**Background**

People who work overhead in car plants, aircraft halls and on fit-outs hold their arms up for hours, and their shoulders tire and wear out. A dealer in occupational safety equipment wants a passive shoulder-support exoskeleton: a worn frame that carries part of the weight of both arms. It rents these to plants, where several people share one set.

**Goals**

- Lift each arm with 5 N·m at the shoulder when the arm is level, adjustable over a range of at least 20%.
- Leave no more than 1 N·m when the arm hangs.
- Follow the arm from 15° behind the vertical to 45° above level, and from 75° out to the side to 45° across the body.
- Let the wearer switch the support off. It must not let go while it carries load.
- Let an arm leave its support without undoing anything.
- Fit different wearers by hand, without tools: 80 mm in back length, 100 mm in shoulder width, 80 mm in hip width, 35 mm along the upper arm.

**Constraints**

- 800 sets a year.
- Mass 2.5 kg.
- At most 720 mm wide at the widest setting, with the arms forward or hanging, to pass through doors.
- No battery, air line or other supply.
- One million lifts. Indoor use at 5 to 40 °C, with sweat and dust. No grease where clothes or workpieces touch.
- Whatever lies on the body can be washed or renewed.
- An upper-middle price: cost counts, but after fit and weight.
- The maker is a small firm with machining, sewing and assembly. Its suppliers cast, forge, mould, extrude, weld, print, laminate, cut and form sheet, wind springs, and plate or anodise.

---

**What the arm asks for**

I put the support under the middle of the upper arm, about 200 mm from the shoulder. There 5 N·m is 25 N, or 2.5 kg of arm. The need follows the cosine of the arm's angle: 5 N·m level, 3.2 N·m at 50° above level, nothing when hanging.

The frame sees more than the shoulder does. With an arm forward, the 25 N acts 346 mm ahead of the spine, which is 8.7 N·m a side and 17 N·m for both. A pad 280 mm above the hips takes this as about 62 N into the wearer's back.

**A spring that weakens as it winds up**

A torsion spring on the shoulder axis is the simple answer. One that gives 3.2 N·m raised and 5 N·m level keeps rising, to about 8 N·m with the arm hanging. The wearer would fight it all day. So I lay extension springs along the arm in a flat cassette and let a rope's lever do the shaping.

The rope's anchor sits 46.5 mm from the lift axle and stays with the shoulder while the cassette turns. With the arm level the rope pulls on a lever of 38 mm. With the arm hanging it passes 3.5 mm from the axle's centre, through a waist in the axle, and lies on the lobe of a cam, which lowers its tension further. About 0.5 N·m is left.

The cam is one piece with a round drum. The drum winds a second rope, which goes round a reversing pulley that draws two springs. The springs have 2.5 mm wire, 18.5 mm outside diameter and 22 active coils, about 4.4 N/mm each. At the rated setting they are 18 mm stretched with the arm fully raised, and its way down to level adds 19 mm. That makes 2 × 4.4 × 37 = 326 N at the pulley, 163 N in the rope, and 163 N × 38 mm = 6.2 N·m before friction. Fully raised I estimate 3.6 N·m. The cassette's own weight takes about 0.5 N·m of that, which leaves 3.1 of the 3.2 N·m that a 2.5 kg arm needs there, before friction.

At the end of the stroke each spring pulls 229 N and its wire sees about 740 MPa. A single spring of the same size would see twice that, and it would set. The springs have no hooks, which would be the first thing to break. Their end coils are coned down over turned swivel plugs. They must be stress relieved and peened after coning, and the spring maker has to accept that order.

An M4 screw shifts the springs' rear frame in five steps of 1.75 mm, just under 5% each, from 24% below the rated setting up to it. A pointer shows the setting in a slot, where a long tick marks the rated one at the top of the range. The model is drawn two steps lower, with the springs 14.5 mm stretched.

**Following the shoulder**

A vertical hinge on the frame behind the back would be easy to build. But the shoulder is 183 mm from there, so a sweep of 84° would carry the lift axle 2 × 183 × sin 42° = 245 mm away from the joint. I therefore bring a tube over the shoulder and hang a link from a vertical pin at its end. The pin's axis and the lift axis pass within 10 mm of each other, near the centre of the wearer's shoulder.

The link reaches 90 mm out and 87 mm down. It swings 150°, from 84° out to the side to 66° across the body. The width limit allows little more reach: at the widest setting the pin is already 217 mm off centre.

The swing must be free but stiff against tipping. At the rated setting, with the arm level, about 6.6 N·m acts over 10.5 mm between bush centres, 630 N on each, or 12 MPa over 8 × 6.5 mm. Acetal would creep there, so these are bought PTFE-on-bronze bushes, which run dry. The lift axle carries less and turns in turned acetal bushes. The drum runs on two sealed 686 bearings. The reversing pulley bears both springs, up to 458 N, on one sealed 696.

**A frame that grows by hand**

Separate frame sizes would fail people who share a set, so the back length and both widths slide. A round bar would leave the carrier's twist to its locking post: 8.7 N·m at a 10 mm radius is 870 N. Square tube takes it by shape. The crossbar and inner spine are 20 × 20 × 1.5 mm in 6061-T6, and the outer spine is 25 mm square. Beside an index hole the inner spine still has about 490 mm³ of section, so 17 N·m gives 35 MPa. Acetal pads 0.8 mm thick run in the 1 mm gap between the spines.

Five spring-loaded posts lock the slides at a 12.5 mm pitch. The bars' holes are 5.6 mm for a 4.95 mm post, so it still drops in when the load tips a carrier.

**When a cassette slips off the arm**

The rests are open troughs, so that an arm can leave at once. The price is that a switched-on cassette can slip off a lowered arm and fly up with about 9 J. A polyurethane bumper stops it, with an estimated 59 N·m, and this blow sizes the arm side of the frame. The 14 × 4 mm link tube has a section of 260 mm³ and sees 227 MPa. The 16 × 2 mm shoulder tube has 275 mm³ and sees 215 MPa. 6061-T6 is sure to bear 240 MPa, so the link has only 6% in hand on an estimated blow. It isn't shown to hold until the brake called for below lessens that blow. Both tubes need full T6 strength, so the link is solution treated and aged again after its ends are welded on.

**On, off, and changing the strength**

A button on the hub pushes a lock pin out of a hook on the anchor block. Block and cassette then swing together and the springs do nothing. The hook has a barb, so the pin can leave only when the cassette is pushed 6° past fully raised, where the bumper holds the springs' load. Pushing the raised cassette those 6° further latches it again.

The hub pushes up into a channel-shaped socket and clicks in. Two 4 mm pins, 27 mm apart, carry the moment. A plant that needs a larger step in lift changes the whole cassette for one with other springs, which isn't in the model yet.

**Making 800 a year**

Tubes are sawn, or bent, and drilled in jigs. Blocks, forks, hubs and pulleys with several accurate bores are milled or turned, since dies for them would not pay. The flat chassis plates and cheeks are laser cut, with their fits reamed. Moulds pay for the covers, because both arms use the same pair and each mould makes 1,600 a year. They also pay for the guards and for the ribbed rest shells in PA6-GF30, which must follow the arm. Covers and guards are PC-ABS with draft. The body pads are hot-pressed foam with bonded knit; the rest pads are die-cut from cloth-faced sheet. Screws, dowels, bearings, buckles and rope ends are bought.

There is no wiring. The only cables are two jacketed 1.2 mm steel ropes in each cassette, led round radii of 15 mm. They stay inside cassette and guard, and none crosses the vertical pin.

**Assembly and service**

The spines go together first, with pads, foot, hip bar and collar. Then comes the crossbar, and on one side after the other the hip block, carrier and latches, and after them the shoulder tube and link. Each cassette is built on one chassis plate with its tension screw backed off 18 mm from the rated setting, so springs and ropes lie slack until the second plate is on. On each side the cassette is then pushed into its socket, and the leaf with the locking post is screwed on last; pads and harness follow once both sides stand.

The guard and its steel clip are drilled together and are replaced as a pair. One rope is changed together with the post that it is swaged through.

**Check against the brief**

- Lift of 5 N·m level: to be tested. At the rated setting I calculate 6.2 N·m at the axle, but cassette and rest weigh on it with about 0.7 N·m (0.4 kg at 130 mm and 0.12 kg at 200 mm). That leaves 6.2 − 0.7 = 5.5 N·m, of which friction may take 0.5 N·m. Two steps lower only about 5.0 N·m would be left before friction, just too little, so the rated setting is the highest. This leaves no step in reserve for a heavier arm, and a loose cassette flies up with about 9 J instead of 8 and strikes its bumper harder.
- Setting range: met, 24%, all of it below the rated setting.
- Hanging: met by calculation, about 0.5 N·m.
- Arm movement: met, 20° back, 50° above level, 84° out and 66° across.
- Switching off, and no release under load: met by the barb's geometry; wear of the barb is to be tested.
- Free exit of the arm: missed while the support is on. The loose cassette is the weak spot. It has no damper and can strike someone, so the wearer must switch it off first. Its chassis plates take the stop at an estimated 250 MPa. Their sheet is sure to bear only 240 MPa before it yields, so the blow may bend them, which is to be tested. No set may be released or worn at work until each cassette has a brake that grips only when it rises faster than an arm does. Its grip and the blow that remains must be worked out and tested, and it adds weight and cost. The model doesn't have these brakes yet.
- Fit by hand: met, 100 mm back, 125 mm shoulders, 100 mm hips, 40 mm along the arm.
- Mass of 2.5 kg: missed. My tally is about 2.8 kg, of which the two cassettes take 1.0 kg. I know no cheap way to save 0.3 kg, and the brakes add to it: would you accept the extra weight, or pay for a lighter frame and lighter cassettes before release?
- Width: met, at the widest setting about 650 mm with the arms forward, and up to 680 mm with them hanging and the links swung partly back.
- No supply: met.
- No grease outside: met for grease, not shown for oil. The springs are oiled inside the covers, but these have open slots. If oil creeps out in a test at 40 °C, the springs need a dry coating.
- One million lifts, with sweat and dust at 5 to 40 °C: to be tested. I estimate a fatigue factor of 1.3 for the springs at the rated setting. It counts on peening, which hardly reaches the inside of close coils: the spring maker must peen them stretched open and prove it, or the springs must be redesigned for less stress. The ropes bend under load at every lift. Their life must be worked out and tested, and an interval set for changing them.
- Washing: met. Back and lumbar pads pull off; hip and chest pads come off with the straps as one harness, which takes a hex key and a spanner; rest pads are peeled off and renewed.
- Price: not costed. Parts, moulds and assembly must be priced for 800 sets a year before release, with the brakes included.

design.py (build123d, millimetres) builds the pieces and their assembly, and ends with product, the parts list, where each made piece names the folder of its shop programs. Its other words: bodies: what moves as one, the first standing still; order: each copy with the way it comes from, and how far; show: about six seconds of the product at work; stands: false if it is held, hung or bolted down; in_place: wound, tied or threaded where it sits; yearly: how many are made in a year; spec: the ratings, loads, sizes and flows of such a product; tolerances: datums, sizes and fits that matter, by piece. Part 1 of 4:

FILE: design.py
"""Passive shoulder-support exoskeleton: a worn frame, two swinging links, two spring cassettes and two arm rests."""
import functools
import math

from build123d import *


RIGHT, LEFT = -1, 1  # the wearer faces +x
SIDES = (RIGHT, LEFT)
HAND = {RIGHT: "right", LEFT: "left"}
M3, M4, M5 = 3, 4, 5
TAP_DRILL = {M3: 2.5, M4: 3.3, M5: 4.2}
CLEAR = {M3: 3.4, M4: 4.5}
BLIND_THREAD, SWING_THREAD, AXLE_THREAD = 7, 9, 6  # depths
LEAD_IN, DRILL_POINT = 0.3, 118
DRAFT = 1
SHUT_OFF = 4  # the lean of a moulded window's sides, where the mould's halves shut on each other
PLAY = 0.1

# Frame
HIP_Z = 500  # the belt's tail hangs free below the hip bar
SPINE = 320  # hip bar to crossbar
CROSS_Z = HIP_Z + SPINE
BAR, BAR_WALL, BAR_R, BAR_L = 20, 1.5, 2.5, 260
INDEX_D, BAR_INDEX_D, INDEX_PITCH = 5.1, 5.6, 12.5  # the holes of the bars are wider, so that a post drops in while the load tips its carrier
CARRIER_Y, CARRIER_FIRST, CARRIER_STEPS = 70, 32.5, 6  # set so that the lowered rests hang beside the ribs
HIP_Y, HIP_FIRST, HIP_STEPS = 112.5, 87.5, 5  # holes in the front wall
CARRIER_LAST, HIP_LAST = CARRIER_FIRST + (CARRIER_STEPS - 1) * INDEX_PITCH, HIP_FIRST + (HIP_STEPS - 1) * INDEX_PITCH
OUTER, OUTER_R, OUTER_TOP = 25, 3, 198
INNER_BOTTOM, SPINE_TRAVEL, COLLAR_Z = 96, 50, 178
GLIDE_W, GLIDE_H, GLIDE_T, PIP_D, PIP_H, PIP_PITCH = 15, 20, 0.8, 4, 1.3, 13
LOWER_GLIDE_Z = COLLAR_Z - GLIDE_H - SPINE_TRAVEL
FOOT_W, SPIGOT, SPIGOT_BORE, FOOT_BOLTS = 28, 21.7, 18, (22, 37)
SPIGOT_TOP = INNER_BOTTOM - SPINE_TRAVEL
JUNCTION_T, JUNCTION_LOBE, JUNCTION_TAB = 3.5, 4.5, (25, 28)
JUNCTION_H = JUNCTION_T + BAR / 2 - 0.25
JUNCTION_SCREWS = [(y, z) for z in (13.5, -13.5, -33) for y in (-13.5, 13.5)]
COLLAR_T, COLLAR_GUIDE_T, COLLAR_GUIDE_BORE, COLLAR_LOBE = 1.5, 3, 5, 5  # the front plate guides the lock post
COLLAR_SCREWS = [(y, z) for z in (16, -16) for y in (-15.5, 15.5)]
SPACER_D, SQUEEZE = 6, 0.2  # the collar's spacers are short, so that its rear plate bows and grips the tube
STOP_PIN_L, STOP_PIN_WALL = 22, 0.6  # a spring pin through both walls ends each slide
PLUG, PLUG_T, PLUG_L, PLUG_WALL = 22, 2, 5, 1.3

# Push latches of the fit slides
HOUSING, WAY, WAY_R = 28, 20.3, 2
POST_D, POST_L, POST_HEAD, POST_HEAD_T = 4.95, 6.4, 7.8, 0.8  # its full diameter reaches 0.6 past the wall that it locks
E_CLIP_BORE, E_CLIP_D, E_CLIP_T = 4, 9, 0.7  # DIN 6799
LEAF_POST_L, NECK_D, NECK_L, NECK_SLOT, KEYHOLE = 6.5, 3, 0.8, 3.6, 6
LEAF_STOP_D, LEAF_STOP_L, LEAF_STOP_HEAD, LEAF_STOP_THREAD, LEAF_STOP_SLOT = 4, 6, 7, 3.5, 5.5  # a shoulder screw ends the lift of each leaf
LATCH_W, LATCH_T, LATCH_GAP, LATCH_TRAVEL, LATCH_TOP, LATCH_FRONT = 13, 1, 6, 3.2, 7, 5
SEAT_D, SEAT_DEPTH = 8, 1.5
LATCH_SPRING = dict(wire=0.6, outer=7.6, active_coils=3, free_length=11, fitted_length=LATCH_GAP + SEAT_DEPTH)

# Carriers and shoulder tubes
COLUMN_W, COLUMN_BACK, COLUMN_FRONT, CARRIER_TOP = 20, -12, 10, 66
EAR_Y, EAR_Z, EAR_BACK, EAR_D = 14, 60.5, -11, 11
SLIT_W, SLIT_FOOT = 1, 28  # the screws in the ears draw the slit column shut on the tube
TUBE_D, TUBE_WALL, TUBE_R, TUBE_FOOT, TUBE_BORE = 16, 2, 90, 26, 16.2
TUBE_RISE, TUBE_REACH, TUBE_YAW = 164, 183, 42
LEAF_T, TUBE_POST_Z, TUBE_STOP_Z, TUBE_LEAF_Z, TUBE_LEAF_Y, FINGER_Z, FINGER_L, FINGER_BEND = 0.5, 45, 52.5, 20, 4.5, 60, 20, 50
LOOP_T, LOOP_W, LOOP_BAR, LOOP_SLOT, LOOP_RISE, LOOP_DROP, LOOP_L, LOOP_R = 2, 48, 4, 5, 55, 11, 21, 2.5
TAB_W, TAB_ROOT, TAB_DROOP, TAB_L = 29, 10, 25, 15

# J1: fork, knuckle and link
FORK_W, FORK_H, FORK_L, FORK_GAP, FORK_THROAT, FORK_ROOT_R, FORK_SEAT, FORK_PINS = 22, 26, 45, 19.2, 21, 5.2, 24, (29, 39)
FORK_NECK, FORK_TAPER = 18, 30
PIVOT_D, PIVOT_BORE, BUSH_D, BUSH_FLANGE, FLANGE_T, BUSH_GRIP = 7.95, 8, 10, 14, 0.9, 0.06
BUSH_L, BUSH_BORE = 6, 8.1  # the bore closes by 0.08 as the bush is pressed in
# J1 runs dry in two metal-backed PTFE bushes. With the arm level each bears 630 N, 18 MPa at its edge, and they drag 2 N at the rest.
SWING_D, SWING_BUSH_BORE, SWING_BUSH_L, SWING_FLANGE, SWING_FLANGE_T = 7.97, 8.03, 7.5, 15, 1  # ISO 3547 on an f7 pin
KNUCKLE_D, KNUCKLE_H, KNUCKLE_L, KNUCKLE_SEAT, LUG_L = 18, 17, 14, 7, 17
PIN_D, SMALL_PIN_D, PIN_GRIP = 4, 3, 0.02  # dowels to ISO 2338 and ISO 8734
PARKED, SWING = 84, 150  # the link stands this far behind the shoulder line, and its whole swing
LINK_TO_TUBE = 90 + TUBE_YAW - PARKED
STOP_R = (KNUCKLE_D + PIN_D) / 2 / math.sin(math.radians(LINK_TO_TUBE))
# A cassette that slips off the lowered arm strikes its bumper with about 59 N m; the link yields at 62 N m, the shoulder tube at 66.
LINK_D, LINK_WALL, LINK_R, LINK_BEND, LINK_START, LINK_BORE = 14, 4, 28, 44, 14, 14.2
LINK_OUT, LINK_DROP, LINK_AHEAD = 90, 87, 10
HOLE_PLUG_D, HOLE_PLUG_L, HOLE_PLUG_HEAD, HOLE_PLUG_EYE, HOLE_PLUG_SEAT = 6.4, 1.7, 8.5, 2.5, 4

# Socket and hub: x forward and y up from J2, z along J2
SOCKET_W, SOCKET_WALL, SOCKET_BACK, SOCKET_FLOOR, SOCKET_FRONT, SOCKET_BOTTOM, SOCKET_TOP = 23.4, 3, -42, -38, -22.5, 14, 75
PIN_X, LINK_Y, SOCKET_PIN_Y, HUB_PIN_Y, LOCK_POST_Y, NOTCH = -31, 65, 48, 21, 28, 4.1
LOCK_LEAF_W, LOCK_LEAF_END, LOCK_STOP_Y, LOCK_LEAF_SCREWS = 14, 8, 18, (58, 72)  # the screws pass below and above the link tube
HUB_W, HUB_TOP, HUB_SHOULDER, HUB_BOTTOM, HUB_NOSE, HUB_WAIST, HUB_HEEL, HUB_BOSS = 17, 61, 54, 0, -2, -8, -32, 8
HUB_STRIP, HUB_STRIP_Y = (9, 42, 0.5), 30
HUB_BACK = SOCKET_FLOOR + 0.3
HUB_RAMP = (3, 7)  # depth and length of the lead-in that lifts the socket's post as the hub is pushed up
HUB_SLOT, HUB_FLOOR, HUB_ROOF, HUB_SLOT_R, HUB_WINDOW_Y, HUB_WINDOW_D = 10.6, -24, 55, 4.2, 38, 9
HUB_LEDGE, HUB_LEDGE_Y = -20, 44.5  # the step in the slot's floor that stops the anchor block
BUFFER_T, BUFFER_WEDGE, BUFFER_NOSE, BUFFER_SCREW, BUFFER_TONGUE, BUFFER_RIB = 3.6, 8, -11.5, -28, 5, 2.6
LOCK_PIN, LOCK_PIN_D, BUTTON_TRAVEL = (-16, 32), 2.5, 5.5
STEM_D, STEM_BORE, STEM_FOOT, BUTTON_D, BUTTON_H, BUTTON_TOP, CAP_WALL = 4.95, 5, 29, 12.5, 5, 76.5, 1.5
BUTTON_SPRING = dict(wire=0.5, outer=6.4, active_coils=5, free_length=17, fitted_length=BUTTON_TOP - BUTTON_H - HUB_TOP)
ANCHOR, ANCHOR_W, ANCHOR_BOSS, ANCHOR_BORE, HOOK_TIP, HOOK_GATE, STEM_GAP, ROPE_SLIT = (-9.4, 45.5), 10, 7.8, 10.2, 27.6, 3.5, 5.6, 2.6
ANCHOR_WINDOW, ANCHOR_WINDOW_D = (-2, 29), 13
LAND_FOOT, LAND_TOP, HOOK_BACK = 39, 48, HUB_FLOOR + 2 * PLAY  # the land on the block's head meets the ledge, and the hook stays clear of the floor
ROPE_HEADING, ROPE_LEVER, SADDLE_START, SADDLE_WRAP, HORN_Y = -74, 3.5, 4.5, 35, -14  # the rope's way past the axle with the arm hanging, and its saddle
SHANK_HEADING, SADDLE_RAMP, SADDLE_RAMP_R = 19, 10, 26  # the nipple's shank with the arm raised, and the ramp from the slit's floor up to the saddle
BACKSWING = 20  # the arm swings so far behind the vertical, against 0.7 N m
LIFT, OVERTRAVEL = 140, 6  # from hanging to 50 degrees above level; only when it is pushed on by the overtravel can the lock pin enter or leave the hook

# Cassette: x along the arm and y toward its upper edge from J2, z along J2
CASSETTE_T, COVER_WALL, COVER_EDGE, COVER_BAND, NOSE_R, STEP_X, STEP_Y, CASSETTE_TOP = 28, 1.3, 2.6, 1, 10, 144, 23.5, 38
CASSETTE = [(-19, -3, NOSE_R), (72, -40, 170), (150, -42.5, 400), (245, -38, 14), (257, -10, 40), (250, STEP_Y, 15), (STEP_X, STEP_Y, 0.8),
            (STEP_X, CASSETTE_TOP, 3.2), (57, CASSETTE_TOP, 6), (52.5, 26.5, 3.5), (38, 30.5, 20), (20, 30, 12)]  # corners and their radii
CHASSIS_GAP, CHASSIS_T, CHASSIS_INSET = 19, 1.5, 2
CHASSIS_FACE = CHASSIS_GAP / 2
MOUTH = (17, 62)  # the rim is open as far as this, below and above the hub
SPRING_LINE = -14
STOP_POST, BUMPER_POST, ROPE_POST, ADJUSTER = (13, -8), (27, -3.5), (80, -30), (247, SPRING_LINE)
EDGE_POSTS, MIDDLE_POST, RAIL_SCREWS = [(178, 15), (242, 11)], (180, SPRING_LINE), [(100, 30.5), (132, 30.5)]
SEATED_POSTS = [STOP_POST, BUMPER_POST, ROPE_POST, ADJUSTER]  # their spigots pass the load to both plates
CHASSIS_POSTS = EDGE_POSTS + [MIDDLE_POST]
CHASSIS_SCREWS = CHASSIS_POSTS[1:] + RAIL_SCREWS  # they bear on the plates, and keep the chassis shut while a cover is off
COVER_SCREWS = SEATED_POSTS + EDGE_POSTS[:1]
WELLS = SEATED_POSTS + EDGE_POSTS + RAIL_SCREWS
STOP_POST_D, ADJUSTER_D, POST_SEAT, POST_SPIGOT, POST_THREAD, AXLE_WAIST, AXLE_WAIST_W = 8, 10, 6, 5.95, 7.5, 4.8, 5
WELL_D, WELL_BOSS, WELL_DEPTH, AXLE_WINDOW = 6.6, 9.2, 1.7, 8.6
SIGHT_SLOT, SIGHT_L, SIGHT_W = (62, -17), 19, 5.5
TICK_PITCH, TICK_L, TICK_W, MARK_DEPTH = 3, 2, 0.6, 0.3  # one tick for each step of the setting
LABEL, LABEL_AT, LABEL_SLOPE = (30, 9), (36, -16.5), -22  # the recess for the label
BUMPER_D, BUMPER_L, BUMPER_SQUEEZE, BUMPER_GIVE = 20, 18.6, 0.2, 9  # it gives so many degrees to stop a cassette that has slipped off the arm
ROPE_D, GROOVE_W, GROOVE_LIP, BALL_D = 1.6, 1.85, 1.6, 4  # 7x19 steel rope of 1.2 in a nylon jacket, with swaged ends
NIPPLE_D, NIPPLE_L, SHANK_D, SHANK_REACH, SLIT_Z = 5, 7, 2.4, 20, 1.2  # each rope runs within 2 degrees of its groove
SHEAVE_R = 15  # drum, cam and reversing pulley bend the rope no tighter than 25 times its core
PULLEY, LOBE_THROW, LOBE_ANGLE, DRUM_Z, CAM_Z, TIER = (61.5, -7.5), 7, 180, -0.9, 2.1, 3.5
PULLEY_BOSS, PULLEY_LIP, PULLEY_TOP, DRUM_BALL, CAM_BALL = 18, 11.5, 5.3, -65, -20
BEARING_BORE, BEARING_D, BEARING_W, BEARING_RING = 6, 13, 5, 8.2  # 686
REVERSER_BEARING_D, REVERSER_RING = 15, 8.9  # 696, with a static rating of 520 N or more: it bears both springs alone
BEARING_SEAT, REVERSER_BORE = BEARING_D - 0.01, REVERSER_BEARING_D - 0.07  # press fits in aluminium and in acetal
AXLE_L, SLEEVE_D, SLEEVE_BORE, SHIM_T, ROLLER_D, ROLLER_FLANGE = 22, 8, 6.1, 1, 10, 12
REVERSER, STROKE, PULLEY_TURN, SLOT_SPARE = (130, SPRING_LINE), 33.8, 257, 2  # stroke and turn from raised to the end of the backswing
CHEEK_T, HOOK_PIN_X, SPRING_Y, PRONG_R, PRONG_ROOT_R = 1.5, 18.5, 13, 3.8, 7
SPRING_PLUG_D, SPRING_PLUG_L, SPRING_EYE, SPRING_CONE, CONE_COILS, TANG_D, TANG_L, TANG_PIN = 11.8, 5.2, 8, 33, 2, 7, 8, 4.5
PLUG_HOLLOW = (6, 5)  # diameter and depth
# The end coils are coned down over swivel plugs, so that no loop of wire is bent by the load; the lengths are taken between the plugs' pins.
# As drawn, two steps below the rated setting, each spring pulls 64 to 213 N. That gives 2.9 N m raised, 5.7 N m with the arm level and 0.5 N m with it hanging. The wire is sheared with 206 to 687 MPa:
# stress-relieved and shot-peened after coning, it has a Goodman factor of 1.4, and of 1.3 at the highest setting.
MAIN_SPRING = dict(wire=2.5, outer=18.5, active_coils=22, free_length=70, fitted_length=84.5)
TENSION_NUT_D, TENSION_SPIGOT, TENSION_SEAT, TENSION_WELL, KEY_HOLE = 8, 5, 2.3, 8, 4.5
TENSION_PITCH, TENSION_STEP, STEPS_DOWN, STEPS_UP = 0.7, 1.75, 3, 2  # each step is 2.5 turns of the screw and 5% of the lift
TENSION_STOP = (212, SPRING_LINE)  # a spring pin through both plates ends the setting downward
POINTER_T, POINTER_W, POINTER_Y, POINTER_EYE, POINTER_GUIDE_X, POINTER_GUIDE_D = 1, 5, -22.5, 9, 87, 1.6

# Guard: x from its pivot on the hub to its pins in the covers' tracks
GUARD_PIVOT, GUARD_L, TRACK_Y, TRACK_PIN_D, TRACK_W, TRACK_DEPTH = (-6, 57.5), 98, 18.5, 2.5, 2.8, 2
GUARD_W, GUARD_WALL, GUARD_DRAFT, GUARD_OPEN = 31.6, 1.5, 0.6, 13
GUARD_EDGE, GUARD_ROOT_R = 1.2, GUARD_WALL / 2  # crown to cheek
GUARD_CROWN = [(5, 13), (44, 25), (83, 30), (100, 28.5)]
GUARD_SKIRT = [(102.5, 1), (100, -6), (12, -25), (-2, -16), (-6, 2)]
GUARD_SPACER = (4.5, 3.2, 8)  # diameter, bore and length
CLIP_T, CLIP_W, CLIP_RIVETS, RIVET_HEAD = 0.8, 32.2, [(88, 20), (88, 5)], 4

# Rail, slider and arm rest, in the cassette's axes
RAIL, RAIL_Y, RAIL_END, RAIL_LUG = 10, 31, 232, 10
RAIL_GATE = RAIL + 4 * PLAY  # its way out through the covers
RAIL_WINDOWS, RAIL_WINDOW = (116, 219), (20, 6)  # they save weight
SLIDER, SLIDER_X, SLIDER_L, FIN_W, FIN_T, FIN_SCREW, FIN_PITCH, HEEL_T = 14, 152, 78, 7, 4, 10, 30, 2
CATCH_X, REST_TRAVEL, REST_PITCH, CATCH_SLOT, CATCH_SEAT, CATCH_TRAVEL = 164, 40, 10, 3.2, 1.5, 2.4
CATCH_L, CATCH_TOP, CATCH_SHANK, CATCH_WALL, CATCH_RISE, CATCH_LIP = 24, 16, 3, 1.9, 2.2, 3.2
REST_T, REST_FLANGE_T, REST_LIP, REST_FLANGE, REST_CORNER, REST_SIDE, REST_R, REST_LEAN, REST_RIM = 1.8, 3.2, 3, 18, 6, 35, 50, 5, 8  # 100 across inside the shell
WASHER_D, WASHER_BORE, WASHER_T = 7, 3.2, 0.5  # ISO 7089 M3, sunk under the pad
REST_START, REST_END, REST_CUTBACK, REST_RIBS, RIB_W, RIB_H, RIB_END, REST_PAD_T = 147, 252, 17, (174, 196, 218, 240), 2.8, 4.5, 0.5, 5
REST_ROOT_R = REST_T / 2  # all round the root of each rib

# Hip blocks, bands and pads
BLOCK_W, WING_T, WING_H, WING_L, BAND_SCREW_X, BAND_SCREW_Z = 19, 3.5, 42, 36, 26, 9
HIP_BAR_L = 2 * (HIP_LAST + WING_T) + BLOCK_W
BAND_T, BAND_H, BAND_X, BAND_ROOT, BAND_FLARE, BAND_KNEE, BAND_RUN, BAND_R, BAND_WRAP = 2.5, 34, 18, 24, 30, 20, 62, 108, 55
BAND_SLOT_L, BAND_SLOT_W, HIP_PAD_RISE = 38, 16, 8
CLOTH_T, SEAM = 0.3, 10  # stretch knit is bonded to both faces of each pad; the two cloths stand out by the seam
BINDING_T, BINDING_W = 0.4, 9  # 20 mm tape, folded over the seam and sewn through
CLAMP, CLAMP_X = (16, BAND_H, 1.5), 12  # the plate that bolts the hip strap to the band, and its place past the band's knee
HIP_PAD = dict(width=92, thick=12, radius=BAND_R - CLOTH_T - 6, angle=72, ends=((22, 92, 19), (45, 72, 17)))
CHEST_PAD = dict(width=45, thick=8, radius=80, angle=32, ends=((61, 45, 19), (63, 28, 6)))
BACK_PAD = dict(width=106, thick=10, radius=300, angle=10, ends=((77, 106, 12), (77, 106, 12)))
LUMBAR_PAD = dict(width=54, thick=25, radius=6000, angle=0.5, ends=((24, 54, 17), (24, 54, 17)))
BACK_PAD_DROP, BACK_TAPES, TAPE = 40, (10, -22), (18, 20, 2)
LUMBAR_Z, PAD_CLIPS, PAD_CLIP_H, PAD_CLIP_T, PAD_CLIP_BARB = 70, (60, 112), 24, 1.6, 0.55
CHEST_AT, CHEST_YAW, CHEST_LEAN = (240, 100, 314), 30, 11

# Webbing; a fold is (straight run before it, angle, inner radius, slant of its line)
WEB_T, WIDE, NARROW, LAP, TURN_R = 1.2, 38, 20, 16, 1.5
SHOULDER_FOLDS = [(60, -73, 65, 9), (7, -27, 56, 0)]
LIFTER_YAW, LIFTER_FOLDS = 47, [(79, -72, 20, -46)]
LOWER_AT, LOWER_FOLDS, LOWER_LAP = (25, 25, -88), [(81, -11, 60, -19)], 40  # place and heading of its end on the belt
BELT_FOLDS = [(22, -42, 14, 45)]
BELT_BUCKLE, CHEST_BUCKLE = (303, -28, 26), (285, 308, 20)  # x, height over the hip bar, half the spacing of its bars
BUCKLE_BAR, TAIL_L, LADDER_L, CHEST_LAP, BELT_LAP = 3, 467, 24, 84, 66
KEEPERS, KEEPER_FOOT, KEEPER_RAMP = (0, 26, 52), 9, 60  # degrees round the hip
# With the frame at its largest, 150 of each lower strap and 100 of the chest strap are still free, and each has an end stop.
END_STOP, CHEST_TAIL, LOWER_TAIL = 12, 140, [(20, -14, 40, 0), (170, -180, WEB_T, 0)]

LOW = (Align.CENTER, Align.CENTER, Align.MIN)
HIGH = (Align.CENTER, Align.CENTER, Align.MAX)
X, Y, Z = Vector(1, 0, 0), Vector(0, 1, 0), Vector(0, 0, 1)


def sin(angle):
    return math.sin(math.radians(angle))


def cos(angle):
    return math.cos(math.radians(angle))


def tan(angle):
    return math.tan(math.radians(angle))


def turned(point, angle):
    return point[0] * cos(angle) - point[1] * sin(angle), point[0] * sin(angle) + point[1] * cos(angle)


def facing(at, way):
    """The place at a point whose z axis points that way."""
    return Plane(at, z_dir=way).location


def bore(at, way, d, depth, lead_in=0):
    with Locations(facing(at, way)):
        Cylinder(d / 2, depth, align=LOW, mode=Mode.SUBTRACT)
        if lead_in:
            Cone(d / 2 + lead_in, d / 2, lead_in, align=LOW, mode=Mode.SUBTRACT)


def tapped(at, way, d, depth):
    """A blind thread with its drilled run-out."""
    bore(at, way, d, depth)
    bore(at, way, TAP_DRILL[d], depth + 1.5)


def slab(x, y, z, mode=Mode.ADD):
    with Locations((sum(x) / 2, sum(y) / 2, sum(z) / 2)):
        Box(*(abs(b - a) for a, b in (x, y, z)), mode=mode)


def rounded(corners):
    """A face from corners (x, y) or (x, y, radius)."""
    ends = []
    for before, corner, after in zip(corners[-1:] + corners[:-1], corners, corners[1:] + corners[:1]):
        tip = Vector(corner[:2])
        a, b = ((Vector(p[:2]) - tip).normalized() for p in (before, after))
        radius, half = sum(corner[2:]), a.get_angle(b) / 2
        ends.append([tip + a * (radius / tan(half)), tip + (a + b).normalized() * (radius / sin(half) - radius), tip + b * (radius / tan(half))] if radius else [tip])
    with BuildSketch() as sketch:
        with BuildLine():
            for here, following in zip(ends, ends[1:] + ends[:1]):
                if len(here) == 3:
                    ThreePointArc(*here)
                Line(here[-1], following[0])
        make_face()
    return sketch.face()


def track(start, heading, steps):
    """A plane path of straights (a length) and arcs (angle to the left, radius)."""
    at = Vector(start)
    with BuildLine() as path:
        for step in steps:
            if isinstance(step, tuple):
                at = JernArc(at, (cos(heading), sin(heading)), step[1], step[0]) @ 1
                heading += step[0]
            else:
                at = PolarLine(at, step, heading) @ 1
    return path.wire()


def allowance(angle, radius, thick, k=0.5):
    return math.radians(abs(angle)) * (radius + k * thick)


def curl(angle, radius, thick, share=1):
    centre = math.copysign(radius + thick / 2, angle)
    return Pos(0, 0, centre) * Rot(0, -angle * share, 0) * Pos(0, 0, -centre)


def unfolded(folds, thick=WEB_T, k=0.5):
    """Where each flat of a strip comes to lie, where each fold begins in the blank, and the x at which the last one ends."""
    places, lines, x = [Location()], [], 0
    for run, angle, radius, slant in folds:
        line, width = Pos(x + run, 0) * Rot(0, 0, slant), allowance(angle, radius, thick, k)
        places.append(places[-1] * line * curl(angle, radius, thick) * Pos(-width, 0) * line.inverse())
        lines.append(line)
        x += run + width / cos(slant)
    return places, lines, x


def past(folds):
    """The strap's own axes just past its last fold."""
    places, _, x = unfolded(folds)
    return places[-1] * Pos(x, 0)


def folded(blank, thick, folds, k=0.5):
    """A blank, which lies in the middle of its thickness, folded along x."""
    places, lines, _ = unfolded(folds, thick, k)
    with BuildPart() as strip:
        for place, line, (_, angle, radius, slant) in zip(places, lines, folds):
            width = allowance(angle, radius, thick, k)
            begin, end = (Plane(line * Pos(x, 0) * Rot(0, 90, 0)) for x in (0, width))
            extrude(place * blank.split(begin, Keep.BOTTOM), thick / 2, both=True)
            zone = line.inverse() * blank.split(begin).split(end, Keep.BOTTOM)
            blank = blank.split(end)
            first, last = (sorted(v.Y for v in zone.vertices() if abs(v.X - x) < 1e-4) for x in (0, width))
            count, sections = 4 + int(abs(angle) / 15), []
            for share in (n / count for n in range(count + 1)):
                low, high = (first[i] + (last[i] - first[i]) * share for i in (0, -1))
                rim = Wire.make_polygon([(0, low, -thick / 2), (0, high, -thick / 2), (0, high, thick / 2), (0, low, thick / 2)])
                sections.append(place * line * curl(angle, radius, thick, share) * Face(rim))
            if slant:
                loft(sections)
            else:
                way = math.copysign(1, angle)
                revolve(sections[0], Axis((0, 0, way * (radius + thick / 2)), (0, -way, 0)).located(place * line), abs(angle))
        extrude(places[-1] * blank, thick / 2, both=True)
    return strip.part


def pad_end(width, end, grow):
    """A pad's flat end (length, width at the tip, corner), grown by so much."""
    length, tip, corner = end
    half = [(0, width / 2 + grow), *[(8, width / 2 + grow, 40)] * (tip < width), (length + grow, tip / 2 + grow, corner + grow)]
    return rounded([(c[0], -c[1], *c[2:]) for c in half] + half[::-1])


def cushion(width, thick, radius, angle, ends, grow=0):
    """A pad with round edges: an arc about z with its middle on +x, and a flat end at each side."""
    edge = thick / 2 - 1 + grow
    with BuildPart() as pad:
        with BuildSketch(Plane.XZ.rotated((0, 0, -angle / 2))):
            with Locations((radius, 0)):
                RectangleRounded(thick + 2 * grow, width + 2 * grow, edge)
        revolve(axis=Axis.Z, revolution_arc=angle)
        for way, end in zip((-1, 1), ends):
            with BuildPart(mode=Mode.PRIVATE) as flat:
                extrude(pad_end(width, end, grow), thick / 2 + grow, both=True)
                fillet([e for e in flat.edges().filter_by(Plane.XY) if e.center().X > 0.01], edge)
            add(on_cushion(radius, way * angle / 2, way) * flat.part)
    return pad.part


def pad_layer(depth, grow, width, radius, angle, ends, **_):
    """A pad's outline, grown by so much, from its middle layer out to a depth."""
    with BuildPart() as layer:
        with BuildSketch(Plane.XZ.rotated((0, 0, -angle / 2))):
            with Locations((radius + depth / 2, 0)):
                Rectangle(abs(depth), width + 2 * grow)
        revolve(axis=Axis.Z, revolution_arc=angle)
        for way, end in zip((-1, 1), ends):
            extrude(on_cushion(radius + depth / 2, way * angle / 2, way) * pad_end(width, end, grow), abs(depth) / 2, both=True)
    return layer.part


def cloth(pad, way):
    """The cloth over a pad's outer (1) or inner (-1) half, with its seam."""
    with BuildPart() as panel:
        add(cushion(**pad, grow=CLOTH_T))
        add(pad_layer(way * pad["thick"], SEAM, **pad), mode=Mode.INTERSECT)
        add(pad_layer(way * CLOTH_T, SEAM, **pad))
        add(cushion(**pad), mode=Mode.SUBTRACT)
    return panel.part


def binding(pad):
    """The tape round the edge of a pad's cloths."""
    with BuildPart() as tape:
        add(pad_layer(2 * (CLOTH_T + BINDING_T), SEAM + BINDING_T, **pad | {"radius": pad["radius"] - CLOTH_T - BINDING_T}))
        for half, grow in ((CLOTH_T, SEAM), (pad["thick"], SEAM - BINDING_W)):
            add(pad_layer(2 * half, grow, **pad | {"radius": pad["radius"] - half}), mode=Mode.SUBTRACT)
    return tape.part


def on_cushion(radius, angle, way):
    return Rot(0, 0, angle) * Plane((radius, 0, 0), x_dir=Y * way, z_dir=X).location


def ring(outer, inner, length, lead_in=0):
    with BuildPart() as part:
        Cylinder(outer / 2, length, align=LOW)
        if lead_in:
            chamfer(part.edges().filter_by(GeomType.CIRCLE), lead_in)
        if inner:
            Cylinder(inner / 2, length, align=LOW, mode=Mode.SUBTRACT)
    return part.part


def spindle(steps):
    """A turned shape from (diameter, z) along its outside."""
    with BuildPart() as part:
        with BuildSketch(Plane.XZ):
            Polygon((0, steps[0][1]), *[(d / 2, z) for d, z in steps], (0, steps[-1][1]), align=None)
        revolve(axis=Axis.Z)
    return part.part


def square_tube(size, corner, low, high, holes):
    with BuildPart() as tube:
        with BuildSketch(Plane.XY.offset(low)):
            RectangleRounded(size, size, corner)
            RectangleRounded(size - 2 * BAR_WALL, size - 2 * BAR_WALL, corner - BAR_WALL, mode=Mode.SUBTRACT)
        extrude(amount=high - low)
        for way, z, d in holes:
            bore(way * size / 2 + Z * z, -way, d, 2 * BAR_WALL)
    return tube.part


# ---------------------------------------------------------------- Frame
# Holes of the square tubes: the wall that each is in, its place along the tube, its diameter
WALLS = (X, Y, -X, -Y)
CROSS_STOP = CARRIER_LAST + (HOUSING + SMALL_PIN_D) / 2
HIP_STOP = HIP_FIRST - (BLOCK_W + SMALL_PIN_D) / 2
CROSSBAR_HOLES = ([(X, s * (CARRIER_FIRST + n * INDEX_PITCH), BAR_INDEX_D) for s in SIDES for n in range(CARRIER_STEPS)]
                  + [(wall, s * CROSS_STOP, SMALL_PIN_D) for wall in (X, -X) for s in SIDES])
HIP_BAR_HOLES = ([(X, s * (HIP_FIRST + n * INDEX_PITCH), BAR_INDEX_D) for s in SIDES for n in range(HIP_STEPS)]
                 + [(wall, s * HIP_STOP, SMALL_PIN_D) for wall in (X, -X) for s in SIDES] + [(X * s, 0, CLEAR[M4]) for s in SIDES])
INNER_SPINE_HOLES = ([(X, COLLAR_Z + n * INDEX_PITCH, INDEX_D) for n in range(-4, 5)]
                     + [(wall, LOWER_GLIDE_Z + s * PIP_PITCH / 2, PIP_D + PLAY) for wall in WALLS for s in SIDES])
OUTER_SPINE_HOLES = ([(X, COLLAR_Z, INDEX_D)] + [(wall, COLLAR_Z + s * PIP_PITCH / 2, PIP_D + PLAY) for wall in WALLS for s in SIDES]
                     + [(Y * s, z, CLEAR[M4]) for s in SIDES for z in FOOT_BOLTS] + [(Y * s, z, PIP_D + PLAY) for s in SIDES for z in PAD_CLIPS])


def make_crossbar():
    return square_tube(BAR, BAR_R, -BAR_L / 2, BAR_L / 2, CROSSBAR_HOLES)


def make_hip_bar():
    return square_tube(BAR, BAR_R, -HIP_BAR_L / 2, HIP_BAR_L / 2, HIP_BAR_HOLES)


def make_inner_spine():
    return square_tube(BAR, BAR_R, INNER_BOTTOM, SPINE - BAR / 2, INNER_SPINE_HOLES)


def make_outer_spine():
    return square_tube(OUTER, OUTER_R, OUTER / 2, OUTER_TOP, OUTER_SPINE_HOLES)


def make_spine_foot():
    with BuildPart() as foot:
        Box(OUTER, FOOT_W, OUTER)
        with BuildSketch():
            RectangleRounded(SPIGOT, SPIGOT, 4)
        extrude(amount=SPIGOT_TOP)
        bore(Z * SPIGOT_TOP, -Z, SPIGOT_BORE, SPIGOT_TOP)
        with BuildSketch(Plane.XZ):
            RectangleRounded(WAY, WAY, WAY_R)
        extrude(amount=FOOT_W, both=True, mode=Mode.SUBTRACT)
        bore(X * OUTER / 2, -X, CLEAR[M4], OUTER)
        for z in FOOT_BOLTS:
            bore((0, OUTER / 2, z), -Y, CLEAR[M4], OUTER)
    return foot.part


def make_glide_pad():
    with BuildPart() as pad:
        with BuildSketch():
            RectangleRounded(GLIDE_H, GLIDE_W, 1.5)
            Circle(INDEX_D / 2 + PLAY, mode=Mode.SUBTRACT)
        extrude(amount=-GLIDE_T)
        with GridLocations(PIP_PITCH, 0, 2, 1):
            Cylinder(PIP_D / 2, PIP_H, align=LOW)
            Cylinder(PIP_D / 2 - GLIDE_T, PIP_H, align=LOW, mode=Mode.SUBTRACT)
    return pad.part


def junction_half(hole):
    """Half a clamshell with a cross of channels; the halves stop short of each other, so that they squeeze both tubes."""
    (y, top), low, r = JUNCTION_SCREWS[1], JUNCTION_SCREWS[-1][1], JUNCTION_LOBE
    half = [(y + r, low - r, r), (y + r, top + r, 4), (JUNCTION_TAB[0] / 2, top + r + 2, 5.2), (JUNCTION_TAB[0] / 2, JUNCTION_TAB[1], 1)]
    with BuildPart() as shell:
        with BuildSketch():
            add(rounded(half + [(-a, b, c) for a, b, c in half[::-1]]))
            with Locations([(s * (y + r + 4), z) for s in SIDES for z in (0, (low - top) / 2)]):
                Circle(7, mode=Mode.SUBTRACT)
            with Locations(JUNCTION_SCREWS):
                Circle(hole / 2, mode=Mode.SUBTRACT)
        extrude(amount=JUNCTION_H)
        for size in ((WAY, BAR_L), (BAR_L, WAY)):
            with Locations(Z * JUNCTION_T):
                Box(*size, BAR, align=LOW, mode=Mode.SUBTRACT)
    return shell.part


def make_junction_back():
    return junction_half(CLEAR[M3])


def make_junction_front():
    return junction_half(M3)


def collar_plate(thick, hole):
    y, z = COLLAR_SCREWS[1]
    with BuildPart() as plate:
        with BuildSketch() as outline:
            Rectangle(HOUSING, 2 * z)
            with GridLocations(0, 2 * z, 1, 2):
                SlotCenterToCenter(2 * y, 2 * COLLAR_LOBE)
            fillet([v for v in outline.vertices() if abs(abs(v.X) - HOUSING / 2) < 0.01], 1)
            with Locations(COLLAR_SCREWS):
                Circle(CLEAR[M3] / 2, mode=Mode.SUBTRACT)
            Circle(hole / 2, mode=Mode.SUBTRACT)
        extrude(amount=thick)
    return plate.part


def make_collar_plate():
    return collar_plate(COLLAR_T, SEAT_D)


def make_collar_guide():
    """Its bore and the hole in the tube's wall guide the lock post over 4.5 mm; the collar is tightened with the post in both."""
    return collar_plate(COLLAR_GUIDE_T, COLLAR_GUIDE_BORE)


COLLAR_SPACER_L = OUTER - SQUEEZE
COLLAR_PROUD = OUTER / 2 + COLLAR_GUIDE_T - HOUSING / 2  # the spine's latch is so much deeper than the others


def make_collar_spacer():
    with BuildPart() as spacer:
        add(ring(SPACER_D, TAP_DRILL[M3], COLLAR_SPACER_L, LEAD_IN))
        bore((0, 0, 0), Z, M3, BLIND_THREAD)
        bore(Z * COLLAR_SPACER_L, -Z, M3, BLIND_THREAD)
    return spacer.part


def make_end_plug():
    """The ribs centre it; its screw draws it to a barbed insert in the tube."""
    inside = BAR - 2 * BAR_WALL - 0.3
    with BuildPart() as plug:
        with BuildSketch():
            RectangleRounded(PLUG, PLUG, 3)
        extrude(amount=PLUG_T, taper=3)
        with BuildSketch():
            Circle(CLEAR[M4] / 2 + PLUG_WALL)
            Rectangle(inside, PLUG_WALL)
            Rectangle(PLUG_WALL, inside)
        extrude(amount=-PLUG_L, taper=0.5)
        with Locations(Z * PLUG_T):
            Cone(CLEAR[M4] / 2 - PLAY, CLEAR[M4] / 2, PLUG_T + PLUG_L, align=HIGH, mode=Mode.SUBTRACT)
    return plug.part


def latch_button_flat(deeper=0):
    """From the post's hole down the front of the housing, under it, up the back, and in again as a stop."""
    r, k = LATCH_T, 0.38
    drop = HOUSING / 2 + 0.4
    folds = [(run, -90, r, 0) for run in (drop, E_CLIP_T + HOUSING + deeper + LATCH_GAP - 2 * r, drop + LATCH_TOP - r - LATCH_T)]
    end = unfolded(folds, LATCH_T, k)[2] + LATCH_GAP - LATCH_TRAVEL - r
    with BuildSketch() as blank:
        add(rounded([(-LATCH_FRONT, -LATCH_W / 2, 3), (end, -LATCH_W / 2, 1), (end, LATCH_W / 2, 1), (-LATCH_FRONT, LATCH_W / 2, 3)]))
        Circle(INDEX_D / 2, mode=Mode.SUBTRACT)
    return blank.face(), LATCH_T, folds, k


def make_latch_button():
    return folded(*latch_button_flat())


def make_spine_button():
    return folded(*latch_button_flat(COLLAR_PROUD))


POST_NECK = E_CLIP_T + LATCH_T + PLAY
LOCK_POST, SPINE_POST = ([(POST_HEAD, -POST_NECK - POST_HEAD_T), (POST_HEAD, -POST_NECK), (POST_D, -POST_NECK), (POST_D, length - LEAD_IN), (POST_D - 2 * LEAD_IN, length)]
                         for length in (POST_L, POST_L + COLLAR_PROUD))


def latch_post(steps):
    """It is pushed in through the button, which then lies between its head and an E-clip."""
    with BuildPart() as post:
        add(spindle(steps))
        add(Pos(0, 0, -E_CLIP_T - PLAY) * ring(POST_HEAD, E_CLIP_BORE, E_CLIP_T + PLAY), mode=Mode.SUBTRACT)
    return post.part


def make_lock_post():
    return latch_post(LOCK_POST)


def make_spine_lock_post():
    return latch_post(SPINE_POST)


LEAF_POST = [(5.8, -NECK_L - 1.2), (5.8, -NECK_L), (NECK_D, -NECK_L), (NECK_D, 0), (POST_D, 0), (POST_D, LEAF_POST_L - LEAD_IN), (POST_D - 2 * LEAD_IN, LEAF_POST_L)]


def make_leaf_post():
    """It takes its load in shear across two close holes; its neck hangs loose in the leaf, which only moves it."""
    return spindle(LEAF_POST)


def keyhole():
    """The post goes through the eye toward -x, and its neck slides to the origin."""
    with BuildSketch() as hole:
        with Locations((0.6 - KEYHOLE / 2, 0)):
            SlotCenterToCenter(KEYHOLE, NECK_SLOT)
        with Locations((-KEYHOLE, 0)):
            Circle(INDEX_D / 2 + PLAY)
    return hole.sketch


def coil(spring):
    return ring(spring["outer"], spring["outer"] - 2 * spring["wire"], spring["fitted_length"])


def make_latch_spring():
    return coil(LATCH_SPRING)


def latch_ways():
    """The bar's way, the post's guide and the spring's seat."""
    with BuildSketch(Plane.XZ) as way:
        RectangleRounded(WAY, WAY, WAY_R)
    extrude(way.sketch, HOUSING, both=True, mode=Mode.SUBTRACT)
    bore(X * HOUSING / 2, -X, INDEX_D, HOUSING / 2)
    bore(-X * HOUSING / 2, X, SEAT_D, SEAT_DEPTH)


def make_carrier():
    h, c, ear, under = HOUSING / 2, COLUMN_W / 2, EAR_Y + EAR_D / 2, CARRIER_TOP - EAR_D
    half = [(h, -h, 2), (h, h, 2), (c, h + 6, 6), (c, under - 5, 6), (ear, under + 1, 5), (ear, CARRIER_TOP, 5)]
    with BuildPart() as carrier:
        with BuildSketch(Plane.YZ):
            add(rounded(half + [(-a, b, r) for a, b, r in half[::-1]]))
        extrude(amount=h, both=True)
        for x in ((-h, COLUMN_BACK), (COLUMN_FRONT, h)):
            slab(x, (-ear, ear), (h, CARRIER_TOP), Mode.SUBTRACT)
        for s in SIDES:
            slab((-h, EAR_BACK), (s * c, s * ear), (TUBE_FOOT, CARRIER_TOP), Mode.SUBTRACT)
            bore((COLUMN_FRONT, s * EAR_Y, EAR_Z), -X, CLEAR[M4], COLUMN_FRONT - EAR_BACK)
            tapped((COLUMN_BACK, s * TUBE_LEAF_Y, TUBE_LEAF_Z), X, M3, BLIND_THREAD)
        bore(Z * CARRIER_TOP, -Z, TUBE_BORE, CARRIER_TOP - TUBE_FOOT, LEAD_IN)
        bore(Z * TUBE_FOOT, -Z, TUBE_D - 2 * TUBE_WALL, TUBE_FOOT)
        slab((-SLIT_W / 2, SLIT_W / 2), (-ear, ear), (SLIT_FOOT, CARRIER_TOP), Mode.SUBTRACT)
        bore((COLUMN_BACK, 0, TUBE_POST_Z), X, INDEX_D, -COLUMN_BACK)
        bore((COLUMN_BACK, 0, TUBE_STOP_Z), X, M3, -COLUMN_BACK)
        latch_ways()
    return carrier.part


def make_hip_block():
    h, w = HOUSING / 2, WING_H / 2
    with BuildPart() as block:
        with BuildSketch(Plane.XZ):
            RectangleRounded(HOUSING, HOUSING, 4)
        extrude(amount=BLOCK_W / 2, both=True)
        with BuildSketch(Plane.XZ.offset(-BLOCK_W / 2)):
            add(rounded([(-h, -h - 2, 4), (8, -w, 20), (WING_L, -w + 2, 5), (WING_L, w - 2, 5), (8, w, 20), (-h, h + 2, 4)]))
        extrude(amount=-WING_T)
        for s in SIDES:
            bore((BAND_SCREW_X, BLOCK_W / 2, s * BAND_SCREW_Z), Y, CLEAR[M4], WING_T)
        latch_ways()
    return block.part


BAND_FOLDS = [(BAND_ROOT, BAND_FLARE, BAND_KNEE, 0), (BAND_RUN, -BAND_WRAP, BAND_R, 0)]
BAND_TIP = 7
CLAMP_SCREWS = [(CLAMP_X, s * BAND_SCREW_Z) for s in SIDES]
BAND_SLOTS = (14, 40)  # degrees round the hip


def band_centre():
    """The hip's centre in the band's axes: z along the band's height, x toward the start of its curve."""
    places, lines, _ = unfolded(BAND_FOLDS, BAND_T)
    return places[1] * lines[1] * Plane((0, 0, -BAND_R - BAND_T / 2), x_dir=Z, z_dir=Y).location


def hip_band_flat(slotted=True):
    _, lines, end = unfolded(BAND_FOLDS, BAND_T)
    with BuildSketch() as blank:
        add(rounded([(0, -BAND_H / 2, 2), (end + BAND_TIP, -BAND_H / 2, 6), (end + BAND_TIP, BAND_H / 2, 6), (0, BAND_H / 2, 2)]))
        with Locations([(BAND_SCREW_X - BAND_X, s * BAND_SCREW_Z) for s in SIDES]):
            Circle(CLEAR[M4] / 2, mode=Mode.SUBTRACT)
        with Locations(lines[1] * Pos(-BAND_RUN, 0)):
            with Locations(CLAMP_SCREWS):
                Circle(CLEAR[M4] / 2, mode=Mode.SUBTRACT)
        if slotted:
            with Locations([(lines[1].position.X + allowance(a, BAND_R, BAND_T), 0) for a in BAND_SLOTS]):
                RectangleRounded(BAND_SLOT_L, BAND_SLOT_W, BAND_SLOT_W / 2 - 1, mode=Mode.SUBTRACT)
    return blank.face(), BAND_T, BAND_FOLDS


def make_hip_band():
    middle = BAND_R + BAND_T / 2
    half = math.degrees(BAND_SLOT_L / 2 / middle)
    with BuildPart() as band:
        add(folded(*hip_band_flat(slotted=False)))
        for angle in BAND_SLOTS:
            for radius in (middle - 8, middle + 5):
                with BuildSketch(Plane(band_centre() * on_cushion(radius, angle, 1))):
                    RectangleRounded(2 * radius * tan(half), BAND_SLOT_W, BAND_SLOT_W / 2 - 1)
            loft(ruled=True, mode=Mode.SUBTRACT)
    return band.part


def make_strap_clamp():
    with BuildPart() as clamp:
        with BuildSketch():
            RectangleRounded(*CLAMP[:2], 3)
            with GridLocations(0, 2 * BAND_SCREW_Z, 1, 2):
                Circle(CLEAR[M4] / 2, mode=Mode.SUBTRACT)
        extrude(amount=CLAMP[2])
    return clamp.part


def tube_leaf_flat():
    """x runs up from its screws."""
    folds = [(FINGER_Z - TUBE_LEAF_Z, FINGER_BEND, 3, 0)]
    post, end = TUBE_POST_Z - TUBE_LEAF_Z, unfolded(folds, LEAF_T)[2] + FINGER_L
    shoulder = FINGER_Z - TUBE_LEAF_Z - 1.5
    half = [(-4.5, 8.5, 2), (post, 9.5, 20), (shoulder, 9.5, 5), (shoulder, 2.5, 1), (end, 2.5, 2)]
    with BuildSketch() as blank:
        add(rounded([(a, -b, r) for a, b, r in half] + half[::-1]))
        add(Pos(post, 0) * keyhole(), mode=Mode.SUBTRACT)
        with Locations((TUBE_STOP_Z - TUBE_LEAF_Z, 0)):
            SlotOverall(LEAF_STOP_SLOT, CLEAR[M4], mode=Mode.SUBTRACT)
        with GridLocations(0, 2 * TUBE_LEAF_Y, 1, 2):
            Circle(CLEAR[M3] / 2, mode=Mode.SUBTRACT)
    return blank.face(), LEAF_T, folds


def make_tube_leaf():
    return folded(*tube_leaf_flat())


LOOP_FOLDS = [(LOOP_DROP, 90 + LOOP_RISE, LOOP_R, 0)]
LOOP_K = 0.43


def strap_loop_flat():
    """x runs down from its screws."""
    end, root = unfolded(LOOP_FOLDS, LOOP_T, LOOP_K)[2] + LOOP_L, EAR_Y + 5
    half = [(-5, root, 4), (5, root, 4), (5, 8, 2), (end - 13, 8, 2), (end - 13, LOOP_W / 2, 4), (end, LOOP_W / 2, 4)]
    with BuildSketch() as blank:
        add(rounded([(a, -b, r) for a, b, r in half] + half[::-1]))
        with Locations((end - LOOP_BAR - LOOP_SLOT / 2, 0)):
            RectangleRounded(LOOP_SLOT, WIDE + 2, 1, mode=Mode.SUBTRACT)
        with GridLocations(0, 2 * EAR_Y, 1, 2):
            Circle(CLEAR[M4] / 2, mode=Mode.SUBTRACT)
    return blank.face(), LOOP_T, LOOP_FOLDS, LOOP_K


def make_strap_loop():
    return folded(*strap_loop_flat())


TAB_FOLDS = [(TAB_ROOT, -TAB_DROOP, LOOP_R, 0)]
TAB_END = unfolded(TAB_FOLDS, LOOP_T, LOOP_K)[2] + TAB_L

def lifter_tab_flat():
    """x runs from the swing pin to the bar that the lifter strap goes round."""
    eye, neck = KNUCKLE_D / 2, TAB_END - 2 * LOOP_BAR - LOOP_SLOT + 1
    half = [(-eye, eye, eye - 0.5), (neck, eye, 2), (neck, TAB_W / 2, 3), (TAB_END, TAB_W / 2, 4)]
    with BuildSketch() as blank:
        add(rounded([(a, -b, r) for a, b, r in half] + half[::-1]))
        Circle(PIVOT_BORE / 2 + PLAY, mode=Mode.SUBTRACT)
        with Locations((TAB_END - LOOP_BAR - LOOP_SLOT / 2, 0)):
            RectangleRounded(LOOP_SLOT, NARROW + 2, 1, mode=Mode.SUBTRACT)
    return blank.face(), LOOP_T, TAB_FOLDS, LOOP_K


def make_lifter_tab():
    return folded(*lifter_tab_flat())


TUBE_HOLES = [Vector(-cos(TUBE_YAW), s * sin(TUBE_YAW), 0) for s in SIDES]  # one for each hand


def make_shoulder_tube():
    with BuildPart() as tube:
        with BuildLine(Plane.XZ):
            FilletPolyline((0, TUBE_FOOT), (0, TUBE_RISE), (TUBE_REACH - FORK_SEAT, TUBE_RISE), radius=TUBE_R)
        with BuildSketch(Plane.XY.offset(TUBE_FOOT)):
            Circle(TUBE_D / 2)
            Circle(TUBE_D / 2 - TUBE_WALL, mode=Mode.SUBTRACT)
        sweep()
        for way in TUBE_HOLES:
            bore(Z * TUBE_POST_Z, way, INDEX_D, TUBE_D)
        for x in FORK_PINS:
            bore((TUBE_REACH - x, TUBE_D, TUBE_RISE), -Y, SMALL_PIN_D + PLAY, 2 * TUBE_D)
    return tube.part


# ---------------------------------------------------------------- J1 and the link
def make_fork():
    with BuildPart() as fork:
        with BuildSketch():
            add(rounded([(-FORK_L, -FORK_W / 2, 1), (0, -FORK_W / 2), (0, FORK_W / 2), (-FORK_L, FORK_W / 2, 1)]))
            Circle(FORK_W / 2)
        extrude(amount=FORK_H / 2, both=True)
        with BuildSketch(Plane.XZ):
            RectangleRounded(2 * FORK_THROAT, FORK_GAP, FORK_ROOT_R)
        extrude(amount=FORK_W, both=True, mode=Mode.SUBTRACT)
        with Locations(facing(-X * FORK_L, X)):
            Cone(FORK_NECK / 2, FORK_NECK / 2 + 2 * FORK_L * tan(FORK_TAPER), 2 * FORK_L, align=LOW, mode=Mode.INTERSECT)
        bore(-X * FORK_L, X, TUBE_BORE, FORK_L - FORK_SEAT, LEAD_IN)
        bore(Z * FORK_H / 2, -Z, PIVOT_BORE, FORK_H, LEAD_IN)
        bore((-STOP_R, 0, FORK_H / 2), -Z, PIN_D - PIN_GRIP, FORK_H)
        for x in FORK_PINS:
            bore((-x, FORK_W / 2, 0), -Y, SMALL_PIN_D - PIN_GRIP, FORK_W)
    return fork.part


SWING_PIN_L = FORK_H + LOOP_T - PLAY  # its screw clamps the lifter tab under the fork
SWING_PIN = [(SWING_D - 1, -SWING_PIN_L), (SWING_D, 0.5 - SWING_PIN_L), (SWING_D, 0), (11.5, 0), (11.5, 0.8), (10.5, 1.3)]


def make_swing_pin():
    with BuildPart() as pin:
        add(spindle(SWING_PIN))
        tapped(-Z * SWING_PIN_L, Z, M5, SWING_THREAD)
    return pin.part


BUSH = [(BUSH_FLANGE, -FLANGE_T), (BUSH_FLANGE, 0), (BUSH_D + BUSH_GRIP, 0), (BUSH_D + BUSH_GRIP, BUSH_L - LEAD_IN), (BUSH_D - LEAD_IN, BUSH_L)]


def make_swing_bush():
    end = SWING_BUSH_L - SWING_FLANGE_T
    with BuildPart() as bush:
        add(spindle([(SWING_FLANGE, -SWING_FLANGE_T), (SWING_FLANGE, 0), (BUSH_D + 2 * PIN_GRIP, 0), (BUSH_D + 2 * PIN_GRIP, end - LEAD_IN), (BUSH_D - LEAD_IN, end)]))
        bore(Z * end, -Z, SWING_BUSH_BORE, SWING_BUSH_L)
    return bush.part


def make_lift_bush():
    with BuildPart() as bush:
        add(spindle(BUSH))
        bore(Z * BUSH_L, -Z, BUSH_BORE, BUSH_L + FLANGE_T)
    return bush.part


def make_knuckle():
    """The neck meets the fork's stop pin when parked, the lug at the end of the swing."""
    with BuildPart() as knuckle:
        with BuildSketch() as outline:
            Circle(KNUCKLE_D / 2)
            Rectangle(KNUCKLE_L, KNUCKLE_D, align=(Align.MIN, Align.CENTER))
            lug = [(0, -KNUCKLE_D / 2), (LUG_L, -KNUCKLE_D / 2, 5), (LUG_L, -PIN_D / 2, 1), (0, -PIN_D / 2)]
            add(Rot(0, 0, -LINK_TO_TUBE - SWING) * rounded(lug))
            fillet(outline.vertices().sort_by_distance((*turned((KNUCKLE_D / 2, -PIN_D / 2), -LINK_TO_TUBE - SWING), 0))[0], 4.2)
        extrude(amount=KNUCKLE_H / 2, both=True)
        bore(Z * KNUCKLE_H / 2, -Z, BUSH_D, KNUCKLE_H)
        bore(X * KNUCKLE_L, -X, LINK_BORE, KNUCKLE_L - KNUCKLE_SEAT, LEAD_IN)
    return knuckle.part


LINK_OFFSET = Vector(PIN_X + LINK_AHEAD, LINK_Y - LINK_DROP)
LINK_MIDDLE = (LINK_OFFSET.length - 2 * LINK_R * (1 - cos(LINK_BEND))) / sin(LINK_BEND)
LINK_TIP = Vector(LINK_OUT + SOCKET_W / 2 - KNUCKLE_SEAT, LINK_OFFSET.length)
LINK_END = LINK_TIP.X - LINK_START - 2 * LINK_R * sin(LINK_BEND) - LINK_MIDDLE * cos(LINK_BEND)


def make_link_tube():
    with BuildPart() as tube:
        with BuildSketch(Plane.YZ):
            Circle(LINK_D / 2)
            Circle(LINK_D / 2 - LINK_WALL, mode=Mode.SUBTRACT)
        sweep(path=track((0, 0), 0, [LINK_START, (LINK_BEND, LINK_R), LINK_MIDDLE, (-LINK_BEND, LINK_R), LINK_END]))
        bore(LINK_TIP, -X, HOLE_PLUG_D, HOLE_PLUG_SEAT)
    return tube.part


HOLE_PLUG = [(HOLE_PLUG_HEAD, -0.8), (HOLE_PLUG_HEAD, 0), (HOLE_PLUG_D + 0.04, 0), (HOLE_PLUG_D + 0.04, HOLE_PLUG_L - 0.2), (HOLE_PLUG_D - 0.4, HOLE_PLUG_L)]


def make_hole_plug():
    """The bright head in the end of the link tube, and in the slider's hole for the other hand."""
    with BuildPart() as plug:
        add(spindle(HOLE_PLUG))
        Hole(HOLE_PLUG_EYE / 2)
    return plug.part


def notch(y, mouth):
    """The open slot that a coupling pin at height y slides into, with a flared mouth."""
    flare = math.copysign(1.5, y - mouth)
    with BuildSketch() as slot:
        with Locations((PIN_X, mouth)):
            SlotCenterToCenter(2 * abs(y - mouth), NOTCH, rotation=90)
        add(rounded([(PIN_X - NOTCH / 2 - 0.5, mouth), (PIN_X + NOTCH / 2 + 0.5, mouth), (PIN_X + NOTCH / 2, mouth + flare), (PIN_X - NOTCH / 2, mouth + flare)]))
    return slot.sketch


def make_socket():
    inner = SOCKET_W / 2 - SOCKET_WALL
    with BuildPart() as socket:
        with BuildSketch():
            add(rounded([(SOCKET_BACK, SOCKET_BOTTOM), (SOCKET_FRONT, SOCKET_BOTTOM, 2), (SOCKET_FRONT, SOCKET_TOP, 7), (SOCKET_BACK, SOCKET_TOP)]))
            add(notch(HUB_PIN_Y, SOCKET_BOTTOM), mode=Mode.SUBTRACT)
        extrude(amount=SOCKET_W / 2, both=True)
        slab((SOCKET_FLOOR, 0), (0, SOCKET_TOP), (-inner, inner), Mode.SUBTRACT)
        bore((PIN_X, LINK_Y, SOCKET_W / 2), -Z, LINK_BORE, SOCKET_W)
        bore((PIN_X, SOCKET_PIN_Y, SOCKET_W / 2), -Z, PIN_D - PIN_GRIP, SOCKET_W)
        bore((SOCKET_BACK, LOCK_POST_Y, 0), X, INDEX_D, SOCKET_FLOOR - SOCKET_BACK)
        for y in (LOCK_STOP_Y, *LOCK_LEAF_SCREWS):
            bore((SOCKET_BACK, y, 0), X, M3, SOCKET_FLOOR - SOCKET_BACK)
    return socket.part


def make_lock_leaf():
    with BuildPart() as leaf:
        with BuildSketch():
            with Locations((0, LOCK_LEAF_END)):
                RectangleRounded(LOCK_LEAF_W, SOCKET_TOP - LOCK_LEAF_END, 3, align=(Align.CENTER, Align.MIN))
            add(Pos(0, LOCK_POST_Y) * Rot(0, 0, -90) * keyhole(), mode=Mode.SUBTRACT)
            with Locations((0, LOCK_STOP_Y)):
                SlotOverall(LEAF_STOP_SLOT, CLEAR[M4], rotation=90, mode=Mode.SUBTRACT)
            with Locations([(0, y) for y in LOCK_LEAF_SCREWS]):
                Circle(CLEAR[M3] / 2, mode=Mode.SUBTRACT)
        extrude(amount=LEAF_T)
    return leaf.part


# ---------------------------------------------------------------- Hub, latch and J2
LOCK_SEAT = SOCKET_BACK + LEAF_POST_L + 0.5 - HUB_BACK
LOCK_SLOT = LOCK_PIN_D + 2 * PLAY
